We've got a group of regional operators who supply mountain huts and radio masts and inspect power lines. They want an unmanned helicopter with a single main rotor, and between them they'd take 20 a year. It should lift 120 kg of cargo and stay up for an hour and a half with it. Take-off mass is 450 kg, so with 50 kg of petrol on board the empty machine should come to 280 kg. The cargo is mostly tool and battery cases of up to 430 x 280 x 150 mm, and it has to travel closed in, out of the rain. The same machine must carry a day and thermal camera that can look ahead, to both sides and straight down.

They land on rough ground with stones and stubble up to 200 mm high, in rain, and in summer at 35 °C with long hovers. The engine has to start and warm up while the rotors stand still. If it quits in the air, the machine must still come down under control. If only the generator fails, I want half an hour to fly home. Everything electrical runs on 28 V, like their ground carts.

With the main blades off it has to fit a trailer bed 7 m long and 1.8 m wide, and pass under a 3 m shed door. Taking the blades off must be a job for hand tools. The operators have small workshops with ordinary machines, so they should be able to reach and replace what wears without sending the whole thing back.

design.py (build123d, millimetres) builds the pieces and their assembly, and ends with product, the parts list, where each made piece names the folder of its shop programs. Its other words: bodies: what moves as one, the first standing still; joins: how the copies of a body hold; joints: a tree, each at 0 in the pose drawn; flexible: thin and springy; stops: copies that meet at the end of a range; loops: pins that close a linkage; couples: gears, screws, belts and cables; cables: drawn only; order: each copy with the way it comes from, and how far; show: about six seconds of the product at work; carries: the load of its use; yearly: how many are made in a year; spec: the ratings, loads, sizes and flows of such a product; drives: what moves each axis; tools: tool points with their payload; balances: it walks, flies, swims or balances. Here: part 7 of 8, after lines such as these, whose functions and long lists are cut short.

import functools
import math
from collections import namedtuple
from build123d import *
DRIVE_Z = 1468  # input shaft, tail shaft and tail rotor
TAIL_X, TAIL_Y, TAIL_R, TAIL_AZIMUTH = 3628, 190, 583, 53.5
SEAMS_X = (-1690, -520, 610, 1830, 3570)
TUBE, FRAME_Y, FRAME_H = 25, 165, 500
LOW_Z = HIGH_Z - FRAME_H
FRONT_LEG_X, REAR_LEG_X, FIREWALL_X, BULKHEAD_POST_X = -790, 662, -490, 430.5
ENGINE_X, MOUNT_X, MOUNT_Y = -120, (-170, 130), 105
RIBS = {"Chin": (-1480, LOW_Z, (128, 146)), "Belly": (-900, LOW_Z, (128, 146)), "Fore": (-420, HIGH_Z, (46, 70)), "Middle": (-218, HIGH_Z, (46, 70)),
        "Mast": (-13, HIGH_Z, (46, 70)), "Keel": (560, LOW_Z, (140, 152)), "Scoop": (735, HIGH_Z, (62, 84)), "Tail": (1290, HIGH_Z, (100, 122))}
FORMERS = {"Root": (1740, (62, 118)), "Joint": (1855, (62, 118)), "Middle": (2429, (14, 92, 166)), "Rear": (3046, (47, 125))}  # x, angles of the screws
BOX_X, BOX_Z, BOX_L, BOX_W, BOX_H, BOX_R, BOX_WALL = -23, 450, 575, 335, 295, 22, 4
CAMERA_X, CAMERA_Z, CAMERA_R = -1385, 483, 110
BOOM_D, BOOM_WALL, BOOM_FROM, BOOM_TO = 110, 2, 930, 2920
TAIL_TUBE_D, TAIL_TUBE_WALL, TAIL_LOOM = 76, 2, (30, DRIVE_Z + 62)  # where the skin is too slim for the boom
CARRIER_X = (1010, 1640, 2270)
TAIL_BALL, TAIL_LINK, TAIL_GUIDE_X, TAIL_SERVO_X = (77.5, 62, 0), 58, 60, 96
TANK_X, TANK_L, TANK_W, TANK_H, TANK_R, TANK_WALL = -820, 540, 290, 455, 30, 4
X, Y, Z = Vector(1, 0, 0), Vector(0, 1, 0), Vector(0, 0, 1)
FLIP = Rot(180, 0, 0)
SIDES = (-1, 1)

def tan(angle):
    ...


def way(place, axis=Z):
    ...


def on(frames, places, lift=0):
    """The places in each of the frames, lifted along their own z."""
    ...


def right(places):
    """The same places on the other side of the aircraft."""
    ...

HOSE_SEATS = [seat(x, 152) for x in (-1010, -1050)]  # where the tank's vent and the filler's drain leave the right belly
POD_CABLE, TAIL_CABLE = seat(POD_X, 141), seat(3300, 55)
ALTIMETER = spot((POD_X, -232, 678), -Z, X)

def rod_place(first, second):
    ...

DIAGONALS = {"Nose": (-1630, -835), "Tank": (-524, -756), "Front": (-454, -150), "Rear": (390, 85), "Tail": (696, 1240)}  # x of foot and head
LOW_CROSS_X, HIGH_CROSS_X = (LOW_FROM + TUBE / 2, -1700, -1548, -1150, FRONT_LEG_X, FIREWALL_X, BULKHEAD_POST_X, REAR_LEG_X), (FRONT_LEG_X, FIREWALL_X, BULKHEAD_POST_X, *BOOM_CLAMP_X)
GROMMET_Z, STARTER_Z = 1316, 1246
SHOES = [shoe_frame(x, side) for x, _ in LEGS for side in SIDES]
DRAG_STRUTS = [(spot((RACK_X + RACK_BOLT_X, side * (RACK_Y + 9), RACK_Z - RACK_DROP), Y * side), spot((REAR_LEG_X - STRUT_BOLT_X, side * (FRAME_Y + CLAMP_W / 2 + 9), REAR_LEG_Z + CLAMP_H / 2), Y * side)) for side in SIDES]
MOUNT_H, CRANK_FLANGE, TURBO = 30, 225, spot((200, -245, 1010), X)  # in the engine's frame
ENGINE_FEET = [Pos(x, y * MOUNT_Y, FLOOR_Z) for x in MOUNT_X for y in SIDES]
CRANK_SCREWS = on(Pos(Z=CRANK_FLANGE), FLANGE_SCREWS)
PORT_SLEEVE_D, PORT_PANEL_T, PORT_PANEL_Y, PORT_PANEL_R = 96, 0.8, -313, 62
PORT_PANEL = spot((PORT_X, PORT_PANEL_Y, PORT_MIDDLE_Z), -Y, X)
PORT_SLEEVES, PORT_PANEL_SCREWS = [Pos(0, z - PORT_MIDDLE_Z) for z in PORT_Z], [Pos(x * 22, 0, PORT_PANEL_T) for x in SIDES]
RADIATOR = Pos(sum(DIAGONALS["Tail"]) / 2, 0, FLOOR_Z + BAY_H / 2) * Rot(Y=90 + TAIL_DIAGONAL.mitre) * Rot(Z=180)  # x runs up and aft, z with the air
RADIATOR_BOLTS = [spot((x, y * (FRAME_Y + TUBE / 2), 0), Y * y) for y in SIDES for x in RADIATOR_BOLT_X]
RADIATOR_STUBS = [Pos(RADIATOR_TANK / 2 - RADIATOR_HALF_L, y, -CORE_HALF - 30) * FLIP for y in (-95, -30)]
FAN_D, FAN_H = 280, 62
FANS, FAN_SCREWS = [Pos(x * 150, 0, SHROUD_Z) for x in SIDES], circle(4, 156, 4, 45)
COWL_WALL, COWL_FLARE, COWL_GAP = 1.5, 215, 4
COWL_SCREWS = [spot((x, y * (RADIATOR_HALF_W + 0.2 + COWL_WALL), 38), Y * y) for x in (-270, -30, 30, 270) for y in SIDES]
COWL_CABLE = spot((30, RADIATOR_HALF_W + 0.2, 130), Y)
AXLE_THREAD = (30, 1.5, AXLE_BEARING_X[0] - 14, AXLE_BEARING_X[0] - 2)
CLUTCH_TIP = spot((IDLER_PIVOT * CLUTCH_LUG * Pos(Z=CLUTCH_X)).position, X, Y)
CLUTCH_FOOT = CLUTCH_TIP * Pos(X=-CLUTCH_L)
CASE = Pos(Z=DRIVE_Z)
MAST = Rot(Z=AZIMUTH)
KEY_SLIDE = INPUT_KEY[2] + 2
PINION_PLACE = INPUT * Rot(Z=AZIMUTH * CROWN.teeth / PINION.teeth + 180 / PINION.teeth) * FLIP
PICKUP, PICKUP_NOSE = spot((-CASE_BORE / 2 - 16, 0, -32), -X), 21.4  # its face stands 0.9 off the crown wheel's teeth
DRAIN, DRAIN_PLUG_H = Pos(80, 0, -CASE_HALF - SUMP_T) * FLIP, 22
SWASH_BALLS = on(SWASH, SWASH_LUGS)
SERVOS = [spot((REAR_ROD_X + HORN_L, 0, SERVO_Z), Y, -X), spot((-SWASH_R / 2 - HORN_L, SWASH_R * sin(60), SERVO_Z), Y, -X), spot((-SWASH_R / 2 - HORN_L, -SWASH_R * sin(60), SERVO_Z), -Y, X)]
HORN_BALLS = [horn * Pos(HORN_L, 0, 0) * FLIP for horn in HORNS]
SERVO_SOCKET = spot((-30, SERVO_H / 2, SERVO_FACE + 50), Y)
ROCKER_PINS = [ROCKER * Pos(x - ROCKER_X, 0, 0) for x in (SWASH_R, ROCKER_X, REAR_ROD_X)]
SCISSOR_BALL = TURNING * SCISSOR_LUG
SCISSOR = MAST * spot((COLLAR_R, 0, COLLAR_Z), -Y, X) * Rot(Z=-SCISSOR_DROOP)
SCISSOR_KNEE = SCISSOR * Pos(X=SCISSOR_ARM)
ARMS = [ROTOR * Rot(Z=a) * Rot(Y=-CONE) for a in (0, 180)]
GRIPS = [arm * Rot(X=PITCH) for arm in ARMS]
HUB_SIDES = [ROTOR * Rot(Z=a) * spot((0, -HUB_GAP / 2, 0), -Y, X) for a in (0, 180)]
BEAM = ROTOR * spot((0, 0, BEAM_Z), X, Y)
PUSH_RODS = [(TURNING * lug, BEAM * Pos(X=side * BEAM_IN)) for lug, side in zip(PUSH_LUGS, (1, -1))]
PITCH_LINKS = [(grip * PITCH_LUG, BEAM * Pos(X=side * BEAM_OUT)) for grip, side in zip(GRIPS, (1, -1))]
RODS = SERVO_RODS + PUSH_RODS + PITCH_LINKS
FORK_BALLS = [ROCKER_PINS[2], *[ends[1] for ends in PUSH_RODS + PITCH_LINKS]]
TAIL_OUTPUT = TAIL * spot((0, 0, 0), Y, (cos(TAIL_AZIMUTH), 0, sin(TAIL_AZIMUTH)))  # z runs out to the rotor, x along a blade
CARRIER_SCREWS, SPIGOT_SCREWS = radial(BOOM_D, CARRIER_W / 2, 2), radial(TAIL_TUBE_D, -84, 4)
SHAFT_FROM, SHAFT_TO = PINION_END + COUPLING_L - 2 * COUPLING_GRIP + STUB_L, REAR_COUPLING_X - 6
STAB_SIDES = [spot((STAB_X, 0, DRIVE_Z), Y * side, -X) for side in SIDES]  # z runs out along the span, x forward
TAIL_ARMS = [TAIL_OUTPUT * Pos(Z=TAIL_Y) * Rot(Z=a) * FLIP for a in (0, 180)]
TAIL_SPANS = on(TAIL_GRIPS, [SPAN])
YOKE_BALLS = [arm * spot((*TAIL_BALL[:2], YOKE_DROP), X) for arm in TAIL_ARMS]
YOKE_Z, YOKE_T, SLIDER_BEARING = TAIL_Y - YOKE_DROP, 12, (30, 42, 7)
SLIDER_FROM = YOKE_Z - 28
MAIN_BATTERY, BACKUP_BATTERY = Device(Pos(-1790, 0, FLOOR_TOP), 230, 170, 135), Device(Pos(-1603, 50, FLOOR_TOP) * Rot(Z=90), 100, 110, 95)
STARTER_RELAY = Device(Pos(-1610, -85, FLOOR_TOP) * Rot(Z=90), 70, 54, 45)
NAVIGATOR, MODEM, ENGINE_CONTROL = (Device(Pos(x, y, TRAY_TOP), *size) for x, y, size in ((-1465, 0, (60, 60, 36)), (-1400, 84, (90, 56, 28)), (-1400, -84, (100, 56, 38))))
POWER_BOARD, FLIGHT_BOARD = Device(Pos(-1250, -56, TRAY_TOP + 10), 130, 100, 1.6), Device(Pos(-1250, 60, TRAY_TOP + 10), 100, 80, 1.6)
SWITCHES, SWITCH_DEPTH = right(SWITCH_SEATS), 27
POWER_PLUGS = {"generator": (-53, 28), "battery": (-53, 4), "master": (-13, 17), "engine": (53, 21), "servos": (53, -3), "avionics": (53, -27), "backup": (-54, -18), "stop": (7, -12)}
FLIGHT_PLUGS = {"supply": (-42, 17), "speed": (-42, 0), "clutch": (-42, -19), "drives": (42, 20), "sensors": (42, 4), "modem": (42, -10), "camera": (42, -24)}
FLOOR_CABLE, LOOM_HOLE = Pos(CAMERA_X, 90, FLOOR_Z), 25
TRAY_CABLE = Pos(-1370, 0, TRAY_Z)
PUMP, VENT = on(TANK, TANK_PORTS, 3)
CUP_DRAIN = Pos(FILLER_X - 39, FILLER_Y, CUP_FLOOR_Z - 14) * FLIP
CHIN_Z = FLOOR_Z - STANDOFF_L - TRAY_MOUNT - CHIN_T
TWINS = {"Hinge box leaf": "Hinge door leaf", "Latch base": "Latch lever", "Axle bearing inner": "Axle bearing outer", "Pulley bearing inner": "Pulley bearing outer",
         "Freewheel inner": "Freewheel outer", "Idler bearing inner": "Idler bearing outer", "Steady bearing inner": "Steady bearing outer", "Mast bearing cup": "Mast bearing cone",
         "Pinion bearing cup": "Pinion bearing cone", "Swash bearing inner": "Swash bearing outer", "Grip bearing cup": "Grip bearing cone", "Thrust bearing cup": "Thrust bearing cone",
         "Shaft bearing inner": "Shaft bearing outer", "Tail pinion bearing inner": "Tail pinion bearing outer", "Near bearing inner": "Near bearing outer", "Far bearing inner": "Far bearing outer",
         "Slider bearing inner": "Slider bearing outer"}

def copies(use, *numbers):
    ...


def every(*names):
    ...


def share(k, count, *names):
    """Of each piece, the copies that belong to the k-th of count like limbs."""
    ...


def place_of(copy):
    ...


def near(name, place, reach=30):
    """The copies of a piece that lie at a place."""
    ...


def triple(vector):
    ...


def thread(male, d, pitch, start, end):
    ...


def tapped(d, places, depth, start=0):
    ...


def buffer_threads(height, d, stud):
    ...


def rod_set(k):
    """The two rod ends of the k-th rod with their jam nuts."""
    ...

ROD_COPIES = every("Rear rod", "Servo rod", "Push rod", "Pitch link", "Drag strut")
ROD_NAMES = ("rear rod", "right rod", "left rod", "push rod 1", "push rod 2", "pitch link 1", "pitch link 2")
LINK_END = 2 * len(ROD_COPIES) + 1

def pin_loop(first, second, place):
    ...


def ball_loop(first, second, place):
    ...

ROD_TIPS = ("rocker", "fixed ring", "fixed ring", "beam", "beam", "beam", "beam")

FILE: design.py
LOOPS = [
    pin_loop("clutch rod", "idler arm", CLUTCH_TIP),
    *[ball_loop(name, tip, ends[1]) for name, tip, ends in zip(ROD_NAMES, ROD_TIPS, RODS)],
    ball_loop("rear link", "fixed ring", SWASH_BALLS[0]),
    ball_loop("scissor link", "turning ring", SCISSOR_BALL),
    pin_loop("pitch ring", "slider", TAIL_OUTPUT * Pos(Z=SLIDER_FROM + SLIDER_BEARING[2] / 2)),
    *[ball_loop(f"tail link {k + 1}", "slider", YOKE_BALLS[k]) for k in range(2)],
]


# ---- Joins
def pairs(kind, first, second):
    """Each copy of the first with the copy of the second that belongs to it."""
    first, second = (copies(side) if isinstance(side, str) else side for side in (first, second))
    return [[copy, second[k * len(second) // len(first)], kind] for k, copy in enumerate(first)]


def to_side(name, longeron):
    return [[copy, f"{longeron}-{1 + (place_of(copy).position.Y > 0)}", "weld"] for copy in copies(name)]


def cross_tube_at(copy):
    spot_ = place_of(copy).position
    return min(copies("Cross tube"), key=lambda tube: math.hypot(place_of(tube).position.X - spot_.X, place_of(tube).position.Z - spot_.Z))


SHELL_NAMES = ("Fore", "Middle", "Aft", "Boom")


def shell_at(copy):
    point = place_of(copy).position
    return f"{SHELL_NAMES[sum(x < point.X for x in SEAMS_X) - 1]} shell {'right' if point.Y > 0 else 'left'}-1"


WEB_MEMBERS = ("Post", "Bulkhead post", "Rear post", *[f"{name} diagonal" for name in DIAGONALS])
HANGERS = ("Front leg post", "Rear leg post", "Rack hanger")
LOW_CROSS, HIGH_CROSS = copies("Cross tube")[:len(LOW_CROSS_X)], copies("Cross tube")[len(LOW_CROSS_X):]
LOUVRE_NAMES = [f"{name} louvre" for name in ("Top", "Upper", "Lower", "Bottom")]
FORMER_NAMES = [f"{name} former" for name in FORMERS]
RIB_COPIES = [f"{name} rib {side}-1" for side in ("left", "right") for name in RIBS]
BOLTED_RIBS = [copy for copy in RIB_COPIES if copy.split()[0] in ("Fore", "Middle", "Mast")]
SLEEVE_HOSTS = ["Low longeron" if z == LOW_Z else "High longeron" for _, z, _ in RIBS.values()] * 2 + ["Bulkhead post"] * 4 + ["Tail diagonal"] * 4
# Every screw without a lock nut that goes into metal is set with thread locker, and the screws of the control rods are wired as well
JOINS = [
    *[to_side("Frame sleeve", host)[k] for k, host in enumerate(SLEEVE_HOSTS)], *to_side("Hanger sleeve", "Rack hanger"),
    *[join for name in WEB_MEMBERS + HANGERS for join in to_side(name, "Low longeron")], *[join for name in WEB_MEMBERS for join in to_side(name, "High longeron")],
    *[[copy, longeron, "weld"] for copy in LOW_CROSS + every("Engine bearer") for longeron in copies("Low longeron")], *[[copy, longeron, "weld"] for copy in HIGH_CROSS for longeron in copies("High longeron")],
    *to_side("Frame pad", "High longeron")[:4], *[[copy, cross_tube_at(copy), "weld"] for copy in copies("Frame pad")[4:] + copies("Frame lug")], *pairs("weld", "Leg pad", every("Front leg post", "Rear leg post")),
    *[["Boom brace-1", copy, "weld"] for copy in HIGH_CROSS[-2:]],
    *pairs("weld", "Shoe socket", "Shoe channel"), *pairs("weld", "Shoe gusset", "Shoe channel"), *pairs("weld", "Shoe gusset", "Shoe socket"), *pairs("weld", "Runner", every("Skid left", "Skid right")),
    *pairs("press", "Skid plug", every("Skid left", "Skid right")),
    *pairs("glue", "Leg liner", "Leg clamp"), *pairs("clamp", "Leg liner", every("Front cross tube", "Rear cross tube") * 2),
    *pairs("press", "Pulley bearing outer", "Pulley hub"), *pairs("press", "Freewheel outer", "Pulley hub"), *pairs("press", "Idler bearing outer", "Idler"),
    *pairs("press", "Axle bearing outer", "Engine pulley"), *pairs("weld", "Port sleeve", "Port panel"), *pairs("tie", "Turbo blanket", "Engine"),
    *pairs("press", "Mast bearing cup", every("Sump", "Tower")), *pairs("press", every("Mast bearing cone", "Mast slinger"), "Mast"), *pairs("glue", "Mast plug", "Mast"), *pairs("press", "Pinion bearing cup", "Pinion cartridge"), *pairs("press", ["Pinion bearing cone-1"], "Pinion shaft"),
    *pairs("press", every("Shaft seal", "Tower seal"), every("Pinion cartridge", "Tower cap", "Tower")), *pairs("press", "Crown pin", "Crown hub"), *pairs("press", "Deck dowel", "Gear case"), *pairs("press", "Guide tube", "Tower cap"),
    *pairs("press", "Collar pin", "Scissor collar"), *pairs("press", "Trunnion pin", "Trunnion"), *pairs("press", "Post bush", "Mast"),
    *pairs("press", "Spindle", "Spindle block"), *pairs("press", "Grip bearing cone", "Spindle"), *pairs("press", "Grip bearing cup", "Blade grip"), *pairs("press", "Thrust bearing cup", "Blade grip"),
    *pairs("press", "Grip seal", "Blade grip"), *pairs("press", "Grip cap", "Blade grip"), *pairs("press", "Spindle pin", "Spindle"), *pairs("press", "Teeter bush", "Teeter housing"),
    *pairs("glue", copies("Blade skin", 1, 3), copies("Blade skin", 2, 4)), *pairs("glue", "Trim tab", copies("Blade skin", 1, 3)),  # along the trailing edge
    *[join for name in ("Blade skin", "Blade core", "Blade cap", "Upper root pad", "Lower root pad") for join in pairs("glue", name, "Blade spar")], *pairs("glue", "Blade skin", "Blade core"),
    *pairs("press", "Shaft bearing outer", every("Bearing carrier", "Boom reducer")), *pairs("glue", every("Shaft plug", "Drive plug"), "Tail drive shaft"), *pairs("press", "Drive pin", every("Shaft plug", "Drive plug")),
    *pairs("glue", every("Boom tube", "Tail tube"), "Boom reducer"),
    *pairs("press", "Shaft bearing inner", "Tail drive shaft"),  # they are slid along the drawn tube and set with retaining compound
    *pairs("clamp", ["Pinion shaft-1", "Shaft plug-1"], "Front coupling"), *pairs("clamp", "Tail pinion", "Rear coupling"),
    *pairs("glue", every("Stabiliser rib", *FORMER_NAMES[:3]), "Boom tube"), *pairs("glue", "Rear former", "Tail tube"), *pairs("glue", copies("Stabiliser spar", 1, 3, 2, 4), "Stabiliser rib"), *pairs("glue", "Fin", "Fin rib"),
    *pairs("glue", "Spar plug", "Stabiliser spar"),
    *pairs("press", "Tail pinion bearing outer", "Tail cartridge"), *pairs("press", copies("Tail pinion bearing inner", 2), "Tail pinion"), *pairs("press", every("Near bearing inner", "Far bearing inner", "Tail wheel"), "Tail rotor shaft"),
    *pairs("press", every("Near bearing outer", "Far bearing outer"), every("Near cover", "Far cover")), *pairs("press", "Tail seal", "Far cover"), *pairs("press", "Slider key", "Tail rotor shaft"),
    *pairs("glue", "Slider bearing inner", "Pitch slider"), *pairs("glue", "Slider bearing outer", "Pitch ring"), *pairs("press", "Pitch yoke", "Pitch slider"), *pairs("press", "Guide bush", "Guide block"),
    *pairs("press", "Tail hub pin", "Tail rotor shaft"), *pairs("press", every("Tail teeter bush", "Tail spindle pin"), "Tail hub"), *pairs("press", "Tail grip bush", "Tail grip"), *pairs("press", "Collar bush", "Tail grip"), *pairs("press", "Tail grip seal", "Tail grip"),
    *pairs("glue", "Tail spar", "Tail blade"),
    *pairs("glue", "Tail blade tip", "Tail blade"), *pairs("glue", "Tail blade cap", "Tail blade"), *pairs("press", "Fuel cap", "Fuel tank"), *pairs("press", every("Fuel pump", "Vent valve"), "Pump grommet"),
    *pairs("press", "Rib insert", RIB_COPIES), *pairs("press", "Skin insert", BOLTED_RIBS),  # the inserts are knurled, and melted in
    *[[copy, shell_at(copy), "press"] for copy in copies("Panel nut")],
    *pairs("glue", "Port ring", "Engine hatch"), *pairs("glue", every("Cap strap left", "Cap strap right"), every("Fore shell left", "Fore shell right")), *pairs("glue", every("Scoop stay left", "Scoop stay right"), every("Aft shell left", "Aft shell right")),
    *pairs("glue", "Chin pod", "Fore shell left"), *pairs("glue", "Altimeter", "Chin pod"), *pairs("glue", "Fairing foot", "Middle shell left"),
]


# ---- Order of assembly
def listed(what):
    return copies(what) if isinstance(what, str) else what


def put(what, direction, travel):
    return [{"put": listed(what), "from": triple(direction), "travel": travel}]


def fit(what, travel, axis=Z):
    """Each copy comes along an axis of its own; the other part of a bought unit comes with it."""
    batches = {}
    for copy in listed(what):
        name, number = copy.rsplit("-", 1)
        unit = [copy, f"{TWINS[name]}-{number}"] if name in TWINS and not name.endswith(" cup") else [copy]
        batches.setdefault(tuple(triple(way(place_of(copy), axis))), []).extend(unit)
    return [{"put": batch, "from": list(direction), "travel": travel} for direction, batch in batches.items()]


def singly(steps_):
    return [{**step, "put": [copy]} for step in steps_ for copy in step["put"]]


def moved(what, *moves):
    return [{"put": listed(what), "path": [triple(move) for move in moves]}]


def pairs_of(name, host):
    return [join[0] for join in JOINS if join[1] == host and join[0].startswith(name)]


def start(what):
    return [{"put": listed(what)[:1]}]


def group(name, steps_, *moves):
    return [{"group": name, "steps": steps_}, *moved([f"@{name}"], *moves)]


def bolted(bolts, nuts, travel):
    return fit(bolts, travel) + fit(nuts, 25)


def rod_group(k, *moves):
    """A rod is set to length on the bench, with both its rod ends."""
    steps_ = start([ROD_COPIES[k]])
    for end, nut in zip(rod_set(k)[:2], rod_set(k)[2:]):
        steps_ += fit([nut], 20) + put([end, end.replace("end", "end ball")], -way(place_of(end), X), 45)
    return group(f"rod {k + 1}", steps_, *moves)


def link_group(link, number, *moves):
    end = f"Rod end-{number}"
    return group(link.lower(), start(link) + fit([f"Jam nut-{number}"], 20) + put([end, f"Rod end ball-{number}"], -way(place_of(end), X), 45), *moves)


def spacer_at(ball, direction):
    """It is slipped in between the ball and its lug."""
    return put(near("Ball spacer", ball, 10), (direction - way(ball) * way(ball).dot(direction)).normalized(), 40)


def shoe(k, steps_):
    return group(f"shoe {k + 1}", start(share(k, 4, "Shoe channel")) + fit(share(k, 4, "Shoe socket"), 40) + fit(share(k, 4, "Shoe gusset"), 100, Y), way(SHOES[k]) * -130) + steps_


def rib_steps(names):
    """Each rib gets its inserts, and is screwed on from inside the frame."""
    return [step for k, copy in enumerate(RIB_COPIES) if copy.split()[0] in names for step in (
        group(copy[:-2].lower(), start([copy]) + fit(pairs_of("Rib insert", copy) + pairs_of("Skin insert", copy), 30), Y * (-40 if "left" in copy else 40)) + fit(copies("Rib screw", k + 1), 45))]


EARLY_RIBS = ("Middle", "Mast")  # the gearbox would hide their screws
FRAME_STEPS = [
    *start("Low longeron"), *put(LOW_CROSS + every("Engine bearer"), Y, 50), *put(["Low longeron-2"], Y, 50), *put(every(*WEB_MEMBERS), Z, 50), *put("High longeron", Z, 50), *put(HIGH_CROSS, Z, 50),
    *put("Boom brace", -Z, 30), *put("Frame pad", Z, 30), *put("Frame lug", -X, 30), *put(every(*HANGERS), -Z, 50), *put("Leg pad", -Z, 30), *fit(every("Frame sleeve", "Hanger sleeve"), 30),
    *group("firewall", start("Firewall") + fit("Grommet", 20), X * 8, Z * 1100), *put(["Firewall wing-1"], -Y, 60), *put(["Firewall wing-2"], Y, 60), *singly(fit("Firewall screw", 25)),
]
IDLER_STEPS = [
    *start("Idler arm"), *fit("Arm pin", 70), *fit("Idler axle", 20, -Z),
    *group("idler", start("Idler") + fit(["Idler bearing inner-2"], 80) + fit("Idler spacer", 110, -Z) + fit(["Idler bearing inner-1"], 80, -Z), X * -120), *fit("Idler washer", 80, -Z), *fit("Idler bolt", 190),
]
GEARBOX_STEPS = [
    *start("Gear case"), *fit("Deck dowel", 30),
    *group("sump", start("Sump") + fit("Sump seal", 20) + fit(["Mast bearing cup-1"], 50) + fit("Drain plug", 20), Z * -40), *fit("Sump screw", 30),
    *group("mast", start("Mast") + put(["Mast plug-1"], -Z, 20) + put(["Mast plug-2"], Z, 240) + put("Crown hub", -Z, 140) + fit("Crown pin", 90) + put("Crown wheel", -Z, 80) + fit("Crown screw", 80) + put(["Mast bearing cone-1"], -Z, 40)
           + put("Mast spacer", Z, 920), Z * 160),
    *group("pinion", start("Pinion shaft") + put(["Pinion bearing cone-1"], X, 360) + group("cartridge", start("Pinion cartridge") + fit("Pinion bearing cup", 50), X * 360)
           + put("Cone spacer", X, 340) + put(["Pinion bearing cone-2"], X, 280) + put("Seal sleeve", X, 260) + put(["Shaft seal-1"], X, 250) + put("Mesh shim", -X, 80), X * 80), *fit("Cartridge screw", 100), *fit("Speed pickup", 30),
    # Freewheel and front bearing are pressed into the hub on the bench, by their outer rings, until the bearing is flush; for the rear bearing a fork backs the pulley's rim
    *group("rotor pulley", start("Pulley hub") + fit("Pulley key", 30, X) + fit("Freewheel inner", 70, -Z) + fit(["Pulley bearing inner-1"], 30, -Z) + fit("Rotor pulley", 130, -Z), X * 280),
    *moved("Input key", X * KEY_SLIDE, way(PINION_PLACE, X) * 6, X * 160), *fit("Support washer", 170),
    *fit(["Pulley bearing inner-2"], 170), *fit("Pulley cover", 160), *fit("Pulley screw", 70), *fit("Steady sleeve", 160),
    *put("Deck", Z, 900), *fit("Deck screw", 35), *fit("Filler plug", 90),
    *group("tower", start("Tower") + put("Tower seal", Z, 60), Z * 900), *fit("Tower screw", 170), *fit(["Grease nipple-1"], 20), *put(["Mast bearing cone-2"], Z, 770), *put(["Mast bearing cup-2"], Z, 770),
    *put("Cap shim", Z, 750), *group("guide", start("Tower cap") + put(["Shaft seal-2"], -Z, 30) + put("Guide tube", Z, 60), Z * 750), *fit("Tower cap screw", 30),
    *fit("Deck strut", 30), *fit(copies("Deck strut screw", 1, 2), 40),
    *group("bulkhead", start("Bulkhead")
           + group("axle", start("Pulley axle") + group("engine pulley", start("Engine pulley") + fit(["Axle bearing inner-2"], 80) + fit("Axle spacer", 130, -Z) + fit(["Axle bearing inner-1"], 90, -Z), X * -160)
                   + fit(["Shaft nut-2"], 70), X * -30) + fit("Axle screw", 40)
           + group("idler arm", IDLER_STEPS, Y * 300) + fit("Arm washer", 20, -Z) + fit("Arm screw", 95), X * 180),
    *group("steady", start("Steady housing") + fit("Steady bearing inner", 30, -Z), X * 90), *fit("Housing screw", 30), *fit(["Shaft nut-1"], 70),
]
DRIVE_STEPS = [
    *group("engine", [{"put": every("Engine", "Crankshaft")}] + fit("Engine mount", 40), X * 100, Y * -520), *fit("Mount screw", 30),
    *group("gearbox", GEARBOX_STEPS, Z * 720), *fit("Case screw", 150), *fit("Bulkhead screw", 40),
    {"put": copies("Belt"), "in_place": "wound"},  # endless: they are hung on the rotor pulley before the bulkhead goes on, and rolled onto the engine's pulley
    *put("Disc shaft", -Z, 300), *singly(fit(copies("Crank screw")[:6], 22)),
    *[step for copy in copies("Crank screw")[6:] for step in moved([copy], X * -26, Y * (math.copysign(85, place_of(copy).position.Y) - place_of(copy).position.Y), Z * -300)],
    *fit("Clutch pin", 30), *[step for copy, side in zip(copies("Clutch screw"), (Y, -Y)) for step in moved([copy], X * -45, side * 300)],
    *put(every("Clutch actuator", "Clutch actuator rod"), X, 60), *fit("Stud washer", 30), *fit("Clutch nut", 30),
    *moved("Silencer", X * 16, Y * -150), *bolted("Silencer bolt", "Silencer nut", 50), {"put": copies("Turbo blanket"), "in_place": "tied"},
    *group("port panel", start("Port panel") + fit("Port sleeve", 20), Y * -110), *fit("Port screw", 100),
    *group("radiator", start("Radiator") + fit("Fan", 30) + fit("Fan screw", 60) + singly(fit(every("Front cowl", "Rear cowl"), 120)) + fit("Cowl screw", 25) + fit("Cowl grommet", 20), way(RADIATOR) * 400), *fit("Radiator screw", 45),
]
BOOM_STEPS = [
    *start("Tail drive shaft"), *fit(every("Shaft plug", "Drive plug"), 60), *fit("Drive pin", 40), *fit(["Coupling key-2"], 20, X),
    *[step for k in range(len(CARRIER_X)) for step in group(f"carrier {k + 1}", start(share(k, 3, "Bearing carrier")) + fit(share(k, 4, "Shaft bearing inner"), 30), X * (SHAFT_TO - CARRIER_X[k] + 50))],
    *put("Boom tube", X, SHAFT_TO - BOOM_FROM + 50), *put("Root former", X, 1800), *put("Joint former", X, 1700),
    *put("Middle former", X, 1100), *put(["Stabiliser rib-1"], X, 1000), *put(["Stabiliser rib-2"], X, 950),
    *group("reducer", start("Boom reducer") + fit(["Shaft bearing inner-4"], 70), X * 620), *put("Tail tube", X, 580), *fit(copies("Boom screw")[:-len(SPIGOT_SCREWS)], 25), *put("Rear former", X, 700),
]
TAIL_CASE_STEPS = [
    *start("Tail case"),
    # The head bearing is pressed into the cartridge first; a tube through the cartridge then backs its inner ring while the pinion is pressed in
    *group("tail input", start("Tail cartridge") + fit(copies("Tail pinion bearing inner", 2), 30) + fit("Tail pinion", 130) + fit("Tail pinion spacer", 130, -Z) + fit(copies("Tail pinion bearing inner", 1), 70, -Z) + fit("Tail pinion sleeve", 60, -Z), X * -50),
    *fit("Tail cartridge screw", 70), *fit(["Coupling key-3"], 20, X), *put("Rear coupling", -X, 50), *fit(copies("Coupling screw", 3), 30),
    *group("tail output", start("Tail rotor shaft") + fit("Wheel key", 20, X) + fit("Tail wheel", 50, -Z) + fit("Near bearing inner", 30, -Z), Y * -270), *fit("Near cover", 30), *fit(copies("Cover screw")[:4], 25),
    *fit("Far bearing inner", 170), *group("far cover", start("Far cover") + fit("Tail seal", 20), Y * 190), *fit(copies("Cover screw")[4:], 50), *fit("Slider key", 20, X),
    *fit("Oil plug", 20), *group("guide block", start("Guide block") + fit(["Guide bush-1"], 45, -Z) + fit(["Guide bush-2"], 30), X * 30), *put(every("Tail servo", "Tail servo rod"), X, 30), *fit("Tail servo screw", 90),
    *fit("Guide rod", 130), *group("slider", start("Pitch slider") + fit("Slider bearing inner", 20, -Z) + fit("Pitch ring", 20, -Z) + fit("Pitch yoke", 30), Y * 130), *fit(every("Pitch ring screw", "Guide screw"), 35),
]


def tail_blade_steps(k):
    mine = functools.partial(share, k, 2)
    span = way(TAIL_SPANS[k])
    blade = start(mine("Tail blade")) + put(mine("Tail spar"), -span, 400) + put(mine("Tail blade tip"), span, 90) + fit(mine("Spar rivet", "Edge rivet"), 25)
    blade += put(mine("Tail blade cap"), -span, 20) + fit(mine("Tail balance screw"), 35)
    grip = start(mine("Tail grip")) + fit(mine("Tail grip bush"), 60) + fit(mine("Tail grip seal"), 20)
    return (group(f"tail grip {k + 1}", grip, span * 70) + fit(mine("Tail thrust washer", "Tail thrust cage"), 60) + fit(mine("Collar bush"), 50) + fit(mine("Tail collar"), 50) + fit(mine("Tail spindle nut"), 50)
            + fit(mine("Tail spindle pin"), 60) + fit([f"Grease nipple-{k + 4}", *mine("Grip plug")], 20) + put(mine("Tail fork"), span, 30) + fit(mine("Root screw"), 30)
            + group(f"tail blade {k + 1}", blade, span * 80) + bolted(mine("Spar bolt"), mine("Spar nut"), 45))


def tail_link_steps(k):
    mine = functools.partial(share, k, 2)
    toward = way(place_of(mine("Yoke eye")[0]), X)
    link = [{"put": mine("Yoke eye", "Yoke ball")}] + put(mine("Tail jam nut"), toward, 20) + put(mine("Horn eye", "Horn ball"), toward, 40)
    side = way(TAIL_ARMS[k], Y)
    return group(f"tail link {k + 1}", link, side * 50) + put(copies("Tail ball spacer", k + 1, k + 3), side, 40) + fit(copies("Tail ball screw", k + 1, k + 3), 30)


TAIL_STEPS = [
    *fit(["Coupling key-1"], 20, X), *fit("Front coupling", 50), *fit("Boom saddle", 30), *group("boom", BOOM_STEPS, X * 80, Z * 150), *fit("Boom cap", 80), *fit("Boom bolt", 110), *fit(copies("Coupling screw", 1, 2), 30),
    *group("tail gearbox", TAIL_CASE_STEPS, X * 170), *fit(copies("Boom screw")[-len(SPIGOT_SCREWS):], 25),
]
TAIL_ROTOR_STEPS = [
    *group("tail rotor", start("Tail hub") + fit("Tail teeter bush", 20) + tail_blade_steps(0) + tail_blade_steps(1), Y * 70), *fit("Tail hub pin", 60), *fit("Tail set screw", 30),
    *tail_link_steps(0), *tail_link_steps(1),
    *group("vane", start("Vane arm") + fit("Tail vane", 30) + fit("Vane screw", 30), Y * -140), *fit("Vane arm screw", 25),
]


def blade_steps(k):
    mine = functools.partial(share, k, 2)
    span = way(GRIPS[k], X)
    grip = start(mine("Blade grip")) + fit(mine("Grip bearing cup"), 30) + fit(mine("Thrust bearing cup"), 80) + fit(mine("Pitch horn"), 30, Y) + fit(mine("Pitch horn screw"), 35)
    skins = [step for skin, side in zip(mine("Blade skin"), SIDES) for step in fit([skin], 30, Z * side)]
    blade = (start(mine("Blade spar")) + fit(mine("Blade core"), 40, -Y) + skins + fit(mine("Upper root pad"), 30) + fit(mine("Lower root pad"), 30, -Z)
             + bolted(mine("Pad bolt"), mine("Pad nut"), 80) + singly(fit(mine("Balance screw")[::-1], 50)) + fit(mine("Blade tip"), 50, X) + fit(mine("Tip screw"), 25)
             + fit(mine("Trim tab"), 20, -Z) + fit(mine("Blade cap"), 30, -Z))
    return (put(mine("Grip seal"), span, 130) + fit(mine("Grip bearing cone"), 120, -Z) + fit(mine("Grip spacer"), 100) + group(f"grip {k + 1}", grip, span * 130) + fit(mine("Thrust bearing cone"), 80)
            + fit(mine("Spindle washer"), 60) + fit(mine("Spindle nut"), 60) + fit(mine("Spindle pin"), 90) + fit([f"Grease nipple-{k + 2}"], 20) + fit(mine("Grip cap"), 20)
            + fit(mine("Blade strap"), 40) + bolted(mine("Strap bolt"), mine("Strap nut"), 145) + group(f"blade {k + 1}", blade, span * 130) + bolted(mine("Blade bolt"), mine("Blade nut"), 110))

def fork_steps(plates, places, parts):
    """The far plate, what goes between, the near plate, and the bolts."""
    far, closing = copies(plates, 2), copies(plates, 1)
    at = lambda name: [copy for place in places for copy in near(name, place, 15)]
    return fit(far, 30, -Z) + parts + fit(closing, 30) + bolted(at("Fork bolt"), at("Fork nut"), 50)


def hung(k, direction):
    """The k-th rod comes in sideways and is screwed to its lugs; the lower screw is passed in between servo and tower."""
    low, high = RODS[k]
    return (rod_group(k, direction) + spacer_at(low, X) + moved(near("Ball screw", low, 7), way(low) * 30, X * -150, Z * 200)
            + spacer_at(high, Z) + fit(near("Ball screw", high, 7), 30))


SWASH_STEPS = [
    *start("Fixed ring"), *fit("Swash ball", 50), *fit("Retainer", 40), *fit("Swash bearing inner", 40), *fit("Socket cap", 30), *fit("Socket screw", 30), *fit("Turning ring", 40), *fit("Retainer screw", 45),
]
CONTROL_STEPS = [
    *put("Servo shelf", Z, 30), *fit("Shelf screw", 35),
    *[step for k in range(3) for step in group(f"servo {k + 1}", [{"put": share(k, 3, "Servo", "Servo output")}] + fit(share(k, 3, "Servo horn"), 20, -Z) + fit(share(k, 3, "Horn screw"), 25), Z * 80)], *fit("Servo screw", 70),
    *group("rocker deck", start("Rocker deck") + put("Rocker stand", Z, 30) + fit("Stand screw", 35) + put(every("Fairing rib left", "Fairing rib right"), -Z, 30) + fit("Fairing rib screw", 35), Z * 480),
    *fit(copies("Deck strut screw", 3, 4), 35),
    *group("swashplate", SWASH_STEPS, Z * 380), *hung(1, X * 60), *hung(2, X * 60),
    *link_group("Rear link", LINK_END, Y * -70), *spacer_at(SWASH_BALLS[0], X), *fit(near("Ball screw", SWASH_BALLS[0], 7), 30),
    *rod_group(0, Y * -60), *spacer_at(HORN_BALLS[0], X + Z), *fit(near("Ball screw", HORN_BALLS[0], 7), 30),
    *fork_steps("Rocker plate", ROCKER_PINS, fit(copies("Fork sleeve", 1, 2), 30) + spacer_at(ROCKER_PINS[2], X)),
    *fit("Mast slinger", 300), *fit("Scissor collar", 220), *fit("Collar pin", 80),
    *link_group("Scissor link", LINK_END + 1, way(SCISSOR_BALL) * 70), *spacer_at(SCISSOR_BALL, way(MAST, X)), *fit(near("Ball screw", SCISSOR_BALL, 7), 30),
    *fork_steps("Scissor plate", (SCISSOR, SCISSOR_KNEE), fit(copies("Fork sleeve", 3, 4), 30)),
]
HEAD_STEPS = [
    *fit("Bumper", 200), *fit("Trunnion", 100), *fit("Post bush", 130), *fit("Beam post", 160), *fit("Trunnion pin", 90),
    *[step for k in range(2) for step in rod_group(3 + k, way(rod_place(*PUSH_RODS[k])) * 330)], *[step for k in range(2) for step in spacer_at(PUSH_RODS[k][0], way(MAST, Y) * (1 - 2 * k)) + fit(near("Ball screw", PUSH_RODS[k][0], 7), 30)],
    *[step for k in range(2) for step in group(f"hub side {k + 1}", start(share(k, 2, "Hub plate")) + fit(share(k, 2, "Teeter housing"), 30) + fit(share(k, 2, "Bush screw"), 25)
                                              + fit(share(k, 2, "Teeter bush"), 30, -Z), way(HUB_SIDES[k]) * 40)],
    *[step for k in range(2) for step in group(f"spindle {k + 1}", start(share(k, 2, "Spindle block")) + fit(share(k, 2, "Spindle"), 170, -Z), way(ARMS[k], X) * 70)], *fit("Hub bolt", 45),
    *blade_steps(0), *blade_steps(1),
    *[step for k in range(2) for step in rod_group(5 + k, way(MAST, Y) * (60 - 120 * k)) + spacer_at(PITCH_LINKS[k][0], -Z) + fit(near("Ball screw", PITCH_LINKS[k][0], 7), 30)],
    *fork_steps("Beam plate", (BEAM, *FORK_BALLS[1:]), fit(["Fork sleeve-5"], 30) + put([copy for ball in FORK_BALLS[1:] for copy in near("Ball spacer", ball, 10)], Z, 40)),
]
TRAY_STEPS = [
    *start("Tray"), *fit(["Loom grommet-2"], 20), *fit(every("Navigator", "Modem", "Engine control"), 30), *bolted(copies("Device bolt")[6:], copies("Device nut")[6:], 50),
    *fit("Board post", 20), *fit(copies("Board screw")[8:], 15), *fit(every("Power board", "Flight board"), 20), *fit(copies("Board screw")[:8], 15),
]
SYSTEM_STEPS = [
    *moved("Floor", X * -1360), *singly(fit("Floor screw", 25)), *fit(["Loom grommet-1"], 20),
    *group("tank", start("Fuel tank") + fit("Pump grommet", 30) + fit("Tank band", 480), Z * 13, X * -1420), *singly(bolted("Band bolt", "Band nut", 25)), *fit("Fuel pump", 470), *fit("Vent valve", 60),
    *put("Crown prop", Z, 30), *fit("Prop screw", 25),
    *fit(every("Main battery", "Backup battery", "Starter relay"), 30), *bolted(copies("Device bolt")[:6], copies("Device nut")[:6], 150),
    *fit("Stand-off", 30), *fit("Stand-off screw", 25), *fit("Tray mount", 30),
    *group("tray", TRAY_STEPS, Z * 60), *put("Hood", Z, 60), *fit("Hood screw", 20),
    *group("camera", [{"put": every("Camera base", "Camera yoke", "Camera ball")}] + put("Chin plate", Z, 40) + fit("Camera screw", 20), Z * -200), *fit("Tray screw", 20),
]


def shell_steps(name, side, out):
    """A shell gets what is fast to it on the bench."""
    copy = f"{name} shell {side}-1"
    fittings = fit(pairs_of("Panel nut", copy), 20) + fit([grommet_ for grommet_ in every("Skin grommet", "Boom grommet") if shell_at(grommet_) == copy], 20)
    if name == "Aft":
        fittings += put(f"Flank strap {side}", -out, 40) + put(f"Scoop stay {side}", out, 40)
    if name == "Fore":
        fittings += put(f"Cap strap {side}", -out, 60) + (fit("Toggle switch", 40, -Z) + fit("Switch nut", 30)) * (side == "right")
    return group(copy[:-2].lower(), start([copy]) + fittings, out * 450) if fittings else put([copy], out, 450)


SKIN_STEPS = [
    *[step for name in ("Middle", "Aft", "Boom", "Fore") for step in shell_steps(name, "left", -Y)], *put(every("Fore strip", "Aft strip", "Keel strap"), Y, 80),
    *[step for name in ("Middle", "Aft", "Boom", "Fore") for step in shell_steps(name, "right", Y)],
    *put("Nose cap", -X, 80), *fit("Skin screw", 25), *fit("Skin bolt", 25),
    *group("engine hatch", start("Engine hatch") + put(every("Port ring", *LOUVRE_NAMES), -Y, 40) + fit("Louvre screw", 20) + fit("Heat shield", 20) + fit(copies("Trim screw")[:6], 20), Y * -120),
    *put(every("Nose hatch left", "Scoop left", "Oil door"), -Y, 400), *put(every("Nose hatch right", "Scoop right"), Y, 400),
    *group("filler cup", start("Filler cup") + fit("Neck grommet", 130), Z * 150), *fit("Fuel cap", 100), *fit("Panel screw", 20), *fit(copies("Trim screw")[6:], 20),
    *group("chin pod", start("Chin pod") + put("Altimeter", -Z, 50), Z * -100),
    *put("Fairing foot", Z, 80), *put("Fairing left", -Y, 200), *moved("Front rim", X * 5 + Y * 14, Z * 40, X * -260), *moved("Rear rim", Y * 14, Z * 40, X * 100), *put("Fairing right", Y, 200), *fit("Fairing screw", 25),
    *fit("Stabiliser spar", 120), *fit("Spar plug", 40), *fit("Stabiliser root", 550), *fit("Stabiliser panel", 290),
    *[step for k in range(2) for step in group(f"fin {k + 1}", start(share(k, 2, "Fin rib")) + fit(share(k, 2, "Fin"), 30), way(STAB_SIDES[k]) * 30)], *fit("Fin screw", 45),
]


def into_box(copy, drop):
    """Through the door's opening, and up under the roof."""
    return moved([copy], Z * -drop, X * (BOX_X - place_of(copy).position.X), Y * -BOX_W)


BOX_STEPS = [
    *start("Cargo box"), *fit("Box foot", 30), *[step for copy in copies("Backing plate") for step in into_box(copy, 130)], *[step for copy in copies("Box screw") for step in into_box(copy, 130)],
    *group("door", start("Box door") + fit("Hinge box leaf", 20) + fit("Door rivet", 20), Y * -30), *fit("Latch base", 30), *fit("Box rivet", 25),
]
GEAR_STEPS = [
    *put(copies("Leg clamp")[:4], -Z, 40), *put(copies("Leg liner")[:4], -Z, 40), *put(every("Front cross tube", "Rear cross tube"), -Z, 120),
    *put(copies("Leg liner")[4:], -Z, 40), *put(copies("Leg clamp")[4:], -Z, 40), *fit("Clamp screw", 80),
    *[step for k in range(4) for step in shoe(k, bolted(share(k, 4, "Leg bolt"), share(k, 4, "Leg nut"), 65))],
    *[step for k, name in enumerate(("Skid left", "Skid right")) for step in group(name.lower(), start(name) + put(share(k, 2, "Runner"), -Z, 30) + fit(share(k, 2, "Skid plug"), 30), way(SHOES[k]) * -50)],
    *bolted("Skid bolt", "Skid nut", 60),
    *put("Rack frame", -Z, 80), *bolted("Rack bolt", "Rack nut", 55),
    *[step for k, ends in enumerate(DRAG_STRUTS) for step in rod_group(7 + k, way(ends[0]) * 40) + spacer_at(ends[0], -Z) + spacer_at(ends[1], -Z)], *bolted("Strut bolt", "Strut nut", 45), *fit("Strut screw", 40),
    *group("box", BOX_STEPS, Z * -60), *fit("Foot bolt", 35),
]
ORDER = FRAME_STEPS + rib_steps(EARLY_RIBS) + DRIVE_STEPS + SYSTEM_STEPS + CONTROL_STEPS + HEAD_STEPS + TAIL_STEPS + rib_steps(RIBS.keys() - EARLY_RIBS) + SKIN_STEPS + TAIL_ROTOR_STEPS + GEAR_STEPS

# ---- Cables and hoses. They are tied to the frame every 200 mm; the ties are left out
def cable(d, *corners, end_on="frame"):
    """Straight runs, and bends of a little over three diameters' radius."""
    points = [corner.position if isinstance(corner, Location) else Vector(corner) for corner in corners]
    runs = [(b - a).normalized() for a, b in zip(points, points[1:])]
    through = [(points[0], runs[0])]
    for point, before, after in zip(points[1:], runs, runs[1:]):
        reach = 3.2 * d * tan(before.get_angle(after) / 2)
        through += [(point - before * reach, before), (point + after * reach, after)]
    return {"d": d, "finish": "black rubber", "through": [*[["frame", triple(point), triple(run)] for point, run in through], [end_on, triple(points[-1]), triple(runs[-1])]]}


def up_from(socket, z):
    return [socket, (socket.X, socket.Y, z)]


def down_to(socket, z):
    return up_from(socket, z)[::-1]


def socket_of(unit, y=0):
    return (unit.place * Pos(unit.length / 2 - 14, y, unit.height + 10)).position


def from_hood(socket, z, x):
    """Up from a plug, and out of the hood's open end."""
    return [*up_from(socket, z), (x, socket.Y, z)]


def aft(socket, z, x, lane, hole):
    """From the hood, under the nose diagonal, outside the frame past the tank, and up to a grommet of the firewall."""
    y, height = hole
    under = [(x, math.copysign(UNDER_Y, lane), z - UNDER_DROP), (x, lane, z - UNDER_DROP)]
    return [*from_hood(socket, z, x), *under, (TANK_FRONT + 120, lane, height), (FIREWALL_X - 38, lane, height), (FIREWALL_X - 38, y, height)]


def from_switch(switch, z, y=0):
    lug, bend = ((switch * Pos(Z=-SWITCH_DEPTH - reach)).position + X * y for reach in (0, 40))
    return [lug, *up_from(bend, z)]


def switch_lead(switch, plug, z, x, y=0):
    *rise, top = from_switch(switch, z - UNDER_DROP, y)
    return [*rise, top, (x, top[1], top[2]), (x, UNDER_Y, top[2]), *from_hood(plug, z, x)[::-1]]


def down_to_chin(plug, z, shift):
    """Through the holes of tray and floor."""
    tray, floor = TRAY_CABLE.position + X * shift, FLOOR_CABLE.position + X * shift
    return [*up_from(plug, z), (tray.X, tray.Y, z), (tray.X, tray.Y, 1020), (floor.X, floor.Y, 960)]


def overboard(seat_, z):
    """Down beside the frame, and out through a grommet in the belly."""
    x = seat_.position.X
    return [(x, 240, z), (x, 240, 860), seat_ * Pos(Z=-70), seat_ * Pos(Z=20)]


POWER, FLIGHT = ({name: (board.place * Pos(x, y, board.height)).position for name, (x, y) in plugs.items()} for board, plugs in ((POWER_BOARD, POWER_PLUGS), (FLIGHT_BOARD, FLIGHT_PLUGS)))
REAR_SOCKET, RIGHT_SOCKET, LEFT_SOCKET = ((servo * SERVO_SOCKET * Pos(Z=14)).position for servo in SERVOS)
SERVO_LOOM_Z, TANK_FRONT, UNDER_Y, UNDER_DROP = 1646, TANK_X - TANK_L / 2, 135, 45
TAIL_EXIT, (DRAIN_EXIT, VENT_EXIT) = right([TAIL_CABLE])[0], right(HOSE_SEATS)
STOP_SWITCH, MASTER_SWITCH = SWITCHES
RELAY_IN, RELAY_OUT = (socket_of(STARTER_RELAY, y) for y in (18, -18))
AIR_BOX_FRONT, AIR_BOX_REAR, GENERATOR_FRONT, STARTER_FRONT, HEAD_REAR = (ENGINE_X + x for x in (-135, 125, -238, -225, 132))
FRONT_MOTOR, REAR_MOTOR = (RADIATOR * fan * Pos(Z=FAN_H) for fan in FANS)
COWL_ENTRY = RADIATOR * COWL_CABLE

# Rails, all 28 V, each cable with its return: the generator (60 A) and the main battery (30 Ah: 45 minutes at 40 A without the generator) feed the bus through 40 A fuses and one pole of the master switch.
# The backup battery joins the bus through the other pole and a diode on a heat sink, and is kept charged through a resistor. With the master off, no rail is live.
# Servo rail (25 A), straight from the bus: three swashplate servos (6 A at peak each) and the tail servo (3 A); each has its own driver and encoder, and takes its orders over CAN.
# Engine rail (15 A), on the resting contact of a 40 A relay, which the stop switch pulls open through a fuse of its own (1 A): that stops engine and fuel, and leaves the pitch controls for autorotation or run-down.
# It feeds the engine control, which drives injection, ignition and throttle through the engine loom, the fuel pump (4 A) with its shut-off valve, and the coil of the starter relay.
# The engine control also takes the order to stop over CAN, and reads the gearbox's temperature and chip contact. The starter's cable is fused (150 A), and is live only while it cranks.
# Both fans (11 A each) hang on the generator, through the engine's fuse box, and run whenever the engine does.
# Avionics rail (7.5 A), straight from the bus: the flight board, with the clutch driver (1.4 A) and the inputs of the clutch and of rotor speed; it feeds navigator and altimeter (CAN), modem and camera (serial).
# The camera's motors and encoders are reached through its own slip ring.
CABLES = [
    cable(8, *up_from(socket_of(MAIN_BATTERY, 18), 1125), (-1630, 0, 1125), (-1560, -40, 1060), (-1137, -40, 1060), (-1137, -49, 1196), *down_to(POWER["battery"], 1196)),
    cable(5, *up_from(socket_of(BACKUP_BATTERY), 1035), (-1460, 86, 1035), (-1330, 100, 1000), *from_switch(MASTER_SWITCH, 1000, -5)[::-1]),
    cable(5, *switch_lead(MASTER_SWITCH, POWER["backup"], 1179, -1148)),
    cable(7, *switch_lead(MASTER_SWITCH, POWER["master"], 1170, -1148, 5)),
    cable(3, *switch_lead(STOP_SWITCH, POWER["stop"], 1160, -1148)),
    cable(8, *aft(POWER["generator"], 1196, -1120, -205, (-110, GROMMET_Z - 6)), (-440, -110, GROMMET_Z - 6), (-420, -20, 1230), (-420, -20, 1110), (GENERATOR_FRONT, -20, 1110)),
    cable(8, *up_from(socket_of(MAIN_BATTERY, -18), 1125), *down_to(RELAY_IN, 1125)),
    cable(8, *up_from(RELAY_OUT, 990), (RELAY_OUT.X, -205, 990), (TANK_FRONT + 120, -205, STARTER_Z), (FIREWALL_X - 38, -205, STARTER_Z), (FIREWALL_X - 38, -110, STARTER_Z), (-440, -110, STARTER_Z),
          (-400, -78, 1170), (STARTER_FRONT, -78, 1170)),
    cable(3, *from_hood(socket_of(ENGINE_CONTROL, -18) + Y * -4, 1150, -1160), (-1160, -106, 1060), *down_to((STARTER_RELAY.place * Pos(-16, 0, STARTER_RELAY.height)).position, 1060)),  # the relay's coil
    cable(6, *up_from(POWER["engine"], 1140), (-1250, -14, 1140), (-1330, -14, 1165), *down_to(socket_of(ENGINE_CONTROL, 18), 1165)),
    cable(10, *aft(socket_of(ENGINE_CONTROL, -18), 1198, -1150, -218, (-110, GROMMET_Z + 5)), (-390, -110, GROMMET_Z + 5), (-320, -40, 1260), (AIR_BOX_FRONT, -40, 1260)),  # engine loom
    cable(4, *from_hood(socket_of(ENGINE_CONTROL, -18) + Y * 4, 1180, -1150), (-1150, -20, 1425), *down_to((PUMP * Pos(0, -20, 6)).position, 1425)),  # fuel pump
    cable(7, (AIR_BOX_REAR, 30, 1270), (45, 30, 1270), (45, 195, 1345), (520, 195, 1345), (600, -195, 1345), COWL_ENTRY * Pos(0, 170, 45), COWL_ENTRY * Pos(Z=28), COWL_ENTRY * Pos(Z=-40),
          REAR_MOTOR * Pos(Z=26), REAR_MOTOR),
    cable(5, REAR_MOTOR * Pos(0, -20), REAR_MOTOR * Pos(0, -20, 20), FRONT_MOTOR * Pos(0, -20, 20), FRONT_MOTOR * Pos(0, -20)),
    cable(4, *up_from((CASE * DRAIN * Pos(Z=DRAIN_PLUG_H)).position, 1270), (AIR_BOX_REAR, 0, 1270)),  # gearbox temperature and chips, on through the engine loom
    cable(5, *up_from(POWER["avionics"], 1130), *down_to(FLIGHT["supply"], 1130)),
    cable(7, *aft(POWER["servos"], 1186, -1108, 205, (110, GROMMET_Z + 7)), (-300, 110, GROMMET_Z + 7), (-300, 110, 1590), (-180, 120, SERVO_LOOM_Z), *down_to(RIGHT_SOCKET, SERVO_LOOM_Z)),
    cable(5, *aft(FLIGHT["drives"], 1196, -1135, 212, (117, GROMMET_Z + 1)), (-290, 117, GROMMET_Z + 1), (-290, 116, 1580), (-180, 128, SERVO_LOOM_Z - 6), *down_to(RIGHT_SOCKET + X * 5, SERVO_LOOM_Z - 6)),
    cable(7, *up_from(RIGHT_SOCKET, SERVO_LOOM_Z), *down_to(LEFT_SOCKET, SERVO_LOOM_Z)),
    cable(7, *up_from(RIGHT_SOCKET, SERVO_LOOM_Z), *down_to(REAR_SOCKET, SERVO_LOOM_Z)),
    cable(6, *up_from(REAR_SOCKET, SERVO_LOOM_Z), (1700, *TAIL_LOOM), (3150, *TAIL_LOOM), TAIL_EXIT * Pos(Z=-20), TAIL_EXIT * Pos(Z=24), (3560, 36, 1524), *down_to(Vector(TAIL_X + TAIL_SERVO_X, 20, DRIVE_Z + 22), 1524)),
    cable(5, *aft(FLIGHT["clutch"], 1198, -1100, 219, (110, GROMMET_Z - 7)), (-320, 110, GROMMET_Z - 7), (-320, 195, 1335), (490, 195, 1335), CLUTCH_FOOT * Pos(187, 39, 60), CLUTCH_FOOT * Pos(187, 39), CLUTCH_FOOT * Pos(130, 39), end_on="clutch case"),
    cable(4, *aft(FLIGHT["speed"], 1196, -1120, 198, (103, GROMMET_Z - 3)), (-260, 103, GROMMET_Z - 3), CASE * PICKUP * Pos(Z=110), CASE * PICKUP * Pos(Z=26)),
    cable(4, *up_from(FLIGHT["sensors"], 1160), (-1320, 50, 1160), *down_to(socket_of(NAVIGATOR), 1160)),
    cable(4, *up_from(FLIGHT["sensors"], 1175), *down_to(socket_of(ENGINE_CONTROL, 18), 1175)),
    cable(4, *up_from(FLIGHT["modem"], 1140), *down_to(socket_of(MODEM), 1140)),
    cable(6, *down_to_chin(FLIGHT["camera"], 1125, 4), (CAMERA_X + 4, FLOOR_CABLE.position.Y, 800), *down_to(Vector(CAMERA_X, 0, CHIN_Z + 16), 800)),
    cable(4, *down_to_chin(FLIGHT["sensors"], 1140, -5), (CAMERA_X - 5, FLOOR_CABLE.position.Y, 850), POD_CABLE * Pos(Z=-60), POD_CABLE, ALTIMETER * Pos(Z=-14)),
    cable(10, *up_from((PUMP * Pos(Z=24)).position, 1425), (FIREWALL_X - 42, 0, 1425), (FIREWALL_X - 42, 0, GROMMET_Z), (-380, 0, GROMMET_Z), (-320, 0, 1260), (AIR_BOX_FRONT, 0, 1260)),  # fuel hose, in a fire sleeve
    cable(8, *up_from((VENT * Pos(Z=22)).position, 1440), (VENT_EXIT.position.X, 0, 1440), *overboard(VENT_EXIT, 1410)),  # tank vent
    cable(8, *up_from(CUP_DRAIN.position, 1420), *overboard(DRAIN_EXIT, 1380)),  # filler drain
    *[cable(25, (HEAD_REAR, 226, head), (480, 226, head), RADIATOR * stub * Pos(Z=reach), RADIATOR * stub) for head, stub, reach in zip((1050, 1095), RADIATOR_STUBS, (95, 150))],  # coolant hoses
]

product = {
    "name": "Unmanned helicopter",
    "yearly": 20,
    "pieces": {
        # Frame
        "Low longeron": {"folder": "low_longeron", "material": "structural steel S355", "finish": "dark grey paint"},
        "High longeron": {"folder": "high_longeron", "material": "structural steel S355", "finish": "dark grey paint"},
        "Cross tube": {"folder": "cross_tube", "material": "structural steel S355", "finish": "dark grey paint"},
        "Post": {"folder": "post", "material": "structural steel S355", "finish": "dark grey paint"},
        "Bulkhead post": {"folder": "bulkhead_post", "material": "structural steel S355", "finish": "dark grey paint"},
        "Rear post": {"folder": "rear_post", "material": "structural steel S355", "finish": "dark grey paint"},
        "Nose diagonal": {"folder": "nose_diagonal", "material": "structural steel S355", "finish": "dark grey paint"},
        "Tank diagonal": {"folder": "tank_diagonal", "material": "structural steel S355", "finish": "dark grey paint"},
        "Front diagonal": {"folder": "front_diagonal", "material": "structural steel S355", "finish": "dark grey paint"},
        "Rear diagonal": {"folder": "rear_diagonal", "material": "structural steel S355", "finish": "dark grey paint"},
        "Tail diagonal": {"folder": "tail_diagonal", "material": "structural steel S355", "finish": "dark grey paint"},
        "Front leg post": {"folder": "front_leg_post", "material": "structural steel S355", "finish": "dark grey paint"},
        "Rear leg post": {"folder": "rear_leg_post", "material": "structural steel S355", "finish": "dark grey paint"},
        "Rack hanger": {"folder": "rack_hanger", "material": "structural steel S355", "finish": "dark grey paint"},
        "Frame sleeve": {"folder": "frame_sleeve", "material": "structural steel S355", "finish": "dark grey paint"},
        "Hanger sleeve": {"folder": "hanger_sleeve", "material": "structural steel S355", "finish": "dark grey paint"},
        "Frame pad": {"folder": "frame_pad", "material": "structural steel S355", "finish": "dark grey paint"},
        "Frame lug": {"folder": "frame_lug", "material": "structural steel S355", "finish": "dark grey paint"},
        "Leg pad": {"folder": "leg_pad", "material": "structural steel S355", "finish": "dark grey paint"},
        "Engine bearer": {"folder": "engine_bearer", "material": "structural steel S355", "finish": "dark grey paint"},
        "Boom brace": {"folder": "boom_brace", "material": "structural steel S355", "finish": "dark grey paint"},
        "Firewall": {"folder": "firewall", "material": "stainless steel 304", "finish": "stainless steel"},
        "Firewall wing": {"folder": "firewall_wing", "material": "stainless steel 304", "finish": "stainless steel"},
        "Grommet": {"bought": "fire-resistant silicone grommet for a 32 mm hole, bore 24, 0.4 mm panel", "material": "silicone", "finish": "black rubber"},
        "Sheet screw": {"bought": "TAPPING 4.8x13", "finish": "stainless steel"},
        # Landing gear
        "Front cross tube": {"folder": "front_cross_tube", "material": "alloy steel 42CrMo4", "finish": "black paint"},
        "Rear cross tube": {"folder": "rear_cross_tube", "material": "alloy steel 42CrMo4", "finish": "black paint"},
        "Skid left": {"folder": "skid_left", "material": "aluminium 6061-T6", "finish": "black paint"},
        "Skid right": {"folder": "skid_right", "material": "aluminium 6061-T6", "finish": "black paint"},
        "Runner": {"folder": "runner", "material": "aluminium 6061-T6", "finish": "black paint"},
        "Skid plug": {"bought": "ribbed tube plug for a tube 36 x 2.5", "material": "rubber EPDM", "finish": "black rubber"},
        "Shoe channel": {"folder": "shoe_channel", "material": "aluminium 6061-T6", "finish": "aluminium"},
        "Shoe socket": {"folder": "shoe_socket", "material": "aluminium 6061-T6", "finish": "aluminium"},
        "Shoe gusset": {"folder": "shoe_gusset", "material": "aluminium 6061-T6", "finish": "aluminium"},
        "Skid bolt": {"bought": "ISO4762 M6x50"},
        "Lock nut M6": {"bought": "ISO7040 M6"},
        "Leg bolt": {"bought": "ISO4762 M8x55"},
        "Lock nut M8": {"bought": "ISO7040 M8"},
        "Leg clamp": {"folder": "leg_clamp", "material": "aluminium 6061-T6", "finish": "aluminium"},
        "Leg liner": {"bought": "rubber liner for a pipe clamp 36, half shell 40 x 2.5", "material": "rubber EPDM", "finish": "black rubber"},
        "Clamp screw": {"bought": "ISO4762 M10x65"},
        # Rack and box
        "Rack frame": {"folder": "rack_frame", "material": "aluminium 6061-T6", "finish": "aluminium"},
        "Rack bolt": {"bought": "ISO4762 M10x45"},
        "Lock nut M10": {"bought": "ISO7040 M10"},
        "Drag strut": {"folder": "drag_strut", "material": "aluminium 6061-T6", "finish": "aluminium"},
        "Screw M8x30": {"bought": "ISO4762 M8x30"},
        "Box foot": {"folder": "box_foot", "material": "aluminium 6061-T6", "finish": "aluminium"},
        "Screw M8x25": {"bought": "ISO4762 M8x25"},
        "Cargo box": {"folder": "cargo_box", "material": "HDPE", "finish": "#f5934a plastic"},
        "Backing plate": {"folder": "backing_plate", "material": "aluminium 6061-T6", "finish": "aluminium"},
        "Screw M6x20": {"bought": "ISO4762 M6x20"},
        "Box door": {"folder": "box_door", "material": "aluminium 5052-H32", "finish": "#f5934a paint"},
        "Hinge box leaf": {"bought": "offset butt hinge 30 x 34, stainless", "material": "stainless steel 304", "finish": "stainless steel"},
        "Hinge door leaf": {"bought": "offset butt hinge 30 x 34, stainless", "material": "stainless steel 304", "finish": "stainless steel"},
        "Latch base": {"bought": "turn button latch with friction pivot, 80 mm, stainless", "material": "stainless steel 304", "finish": "stainless steel"},
        "Latch lever": {"bought": "turn button latch with friction pivot, 80 mm, stainless", "material": "stainless steel 304", "finish": "stainless steel"},
        "Box rivet": {"bought": "RIVET 3x5.5", "finish": "aluminium"},
        "Door rivet": {"bought": "RIVET 3x3", "finish": "aluminium"},
        # Engine
        "Engine": {"bought": "aero engine, turbocharged flat-four petrol motor 1.2 l, 85 kW at 5500 rpm, with 28 V 60 A generator, starter, fuse box, oil-to-coolant cooler and lagged exhaust manifolds", "material": "aluminium", "finish": "grey paint", "grams": 64200, "threads": tapped(10, on(ENGINE_FEET, [Pos(Z=MOUNT_H) * FLIP]), 30)},
        "Crankshaft": {"bought": "aero engine, turbocharged flat-four petrol motor 1.2 l, 85 kW at 5500 rpm, with 28 V 60 A generator, starter, fuse box, oil-to-coolant cooler and lagged exhaust manifolds", "material": "steel", "finish": "steel", "grams": 2000, "threads": tapped(8, CRANK_SCREWS, 13)},
        "Engine mount": {"bought": "rubber buffer mount 50 x 30 M10, 70 Shore A, stud 28 mm and tapped hole", "material": "zinc steel", "finish": "black rubber", "grams": 152, "threads": buffer_threads(MOUNT_H, 10, 28)},
        "Mount screw": {"bought": "ISO4762 M10x16"},
        "Silencer": {"bought": "silencer for the engine, stainless, double wall with mineral wool, two outlets, inlet with bellows and band clamp", "material": "stainless steel 304", "finish": "stainless steel", "grams": 3400, "threads": tapped(5, on(PORT_PANEL, PORT_PANEL_SCREWS), 10.5, PORT_PANEL_T)},
        "Silencer bolt": {"bought": "ISO4762 M6x40"},
        "Port panel": {"folder": "port_panel", "material": "stainless steel 304", "finish": "stainless steel"},
        "Port sleeve": {"folder": "port_sleeve", "material": "stainless steel 304", "finish": "stainless steel"},
        "Turbo blanket": {"bought": "turbocharger and downpipe blanket, silica fibre 8 mm in glass cloth, for 1000 C, with lacing wire", "material": "fabric", "finish": "grey paint", "grams": 260},
        "Radiator": {"bought": "radiator 620 x 300 x 44, aluminium, 36 kW, with fan shroud, expansion tank and pressure cap", "material": "aluminium", "finish": "aluminium", "grams": 4300, "threads": tapped(6, RADIATOR_BOLTS, 13, TUBE) + tapped(5, on(FANS, FAN_SCREWS), 8, 4) + tapped(5, COWL_SCREWS, 10, COWL_WALL + 0.2)},
        "Screw M6x35": {"bought": "ISO4762 M6x35"},
        "Fan": {"bought": "axial fan 280 with guard, brushless, 28 V 300 W, 0.43 m3/s at 280 Pa", "material": "PA6-GF30", "finish": "black plastic", "grams": 1900},
        "Screw M5x12": {"bought": "ISO4762 M5x12"},
        "Front cowl": {"folder": "front_cowl", "material": "PA12", "finish": "#2b2c30 plastic"},
        "Rear cowl": {"folder": "rear_cowl", "material": "PA12", "finish": "#2b2c30 plastic"},
        "Button screw M5x10": {"bought": "ISO7380 M5x10", "finish": "stainless steel"},
        "Cowl grommet": {"bought": "rubber grommet for a 12 mm hole, 12 x 8, 1.5 mm panel", "material": "rubber", "finish": "black rubber", "flexible": True},
        # Belt stage
        "Engine pulley": {"folder": "engine_pulley", "material": "aluminium 7075-T6", "finish": "dark grey anodised aluminium"},
        "Disc shaft": {"bought": "flexible shaft coupling with two rubber discs for 3 degrees of bend, flanges 126, 81 long, 250 N m", "material": "aluminium", "finish": "aluminium", "grams": 1200},
        "Crank screw": {"bought": "ISO4017 M8x20"},
        "Axle bearing inner": {"bought": "expansion-compensating ball bearing EC-6207-2RS C4 for aluminium seats, 35 x 72 x 17", "material": "bearing steel 100Cr6", "finish": "ground steel", "grams": 102},
        "Axle bearing outer": {"bought": "expansion-compensating ball bearing EC-6207-2RS C4 for aluminium seats, 35 x 72 x 17", "material": "bearing steel 100Cr6", "finish": "ground steel", "grams": 188},
        "Pulley axle": {"folder": "pulley_axle", "material": "aluminium 7075-T6", "finish": "aluminium", "threads": [thread(True, *AXLE_THREAD)]},

        "Axle spacer": {"folder": "axle_spacer", "material": "aluminium 7075-T6", "finish": "aluminium"},
        "Rotor pulley": {"folder": "rotor_pulley", "material": "aluminium 6061-T6", "finish": "dark grey anodised aluminium"},
        "Pulley hub": {"folder": "pulley_hub", "material": "steel C45", "finish": "zinc steel"},
        "Pulley cover": {"folder": "pulley_cover", "material": "stainless steel 304", "finish": "stainless steel"},
        "Support washer": {"bought": "support washer DIN 988 S 35 x 45 x 2.5", "material": "spring steel", "finish": "ground steel"},
        "Pulley bearing inner": {"bought": "ball bearing 6007-2RS C3, 35 x 62 x 14", "material": "bearing steel 100Cr6", "finish": "ground steel", "grams": 54},
        "Pulley bearing outer": {"bought": "ball bearing 6007-2RS C3, 35 x 62 x 14", "material": "bearing steel 100Cr6", "finish": "ground steel", "grams": 101},
        "Freewheel inner": {"bought": "sprag freewheel 35 x 62 x 42, 700 N m", "material": "bearing steel 100Cr6", "finish": "ground steel"},
        "Freewheel outer": {"bought": "sprag freewheel 35 x 62 x 42, 700 N m", "material": "bearing steel 100Cr6", "finish": "ground steel"},
        "Input key": {"bought": "parallel key DIN 6885 A 10 x 8 x 40", "material": "steel C45", "finish": "steel"},
        "Pulley key": {"bought": "parallel key DIN 6885 A 8 x 7 x 40", "material": "steel C45", "finish": "steel"},
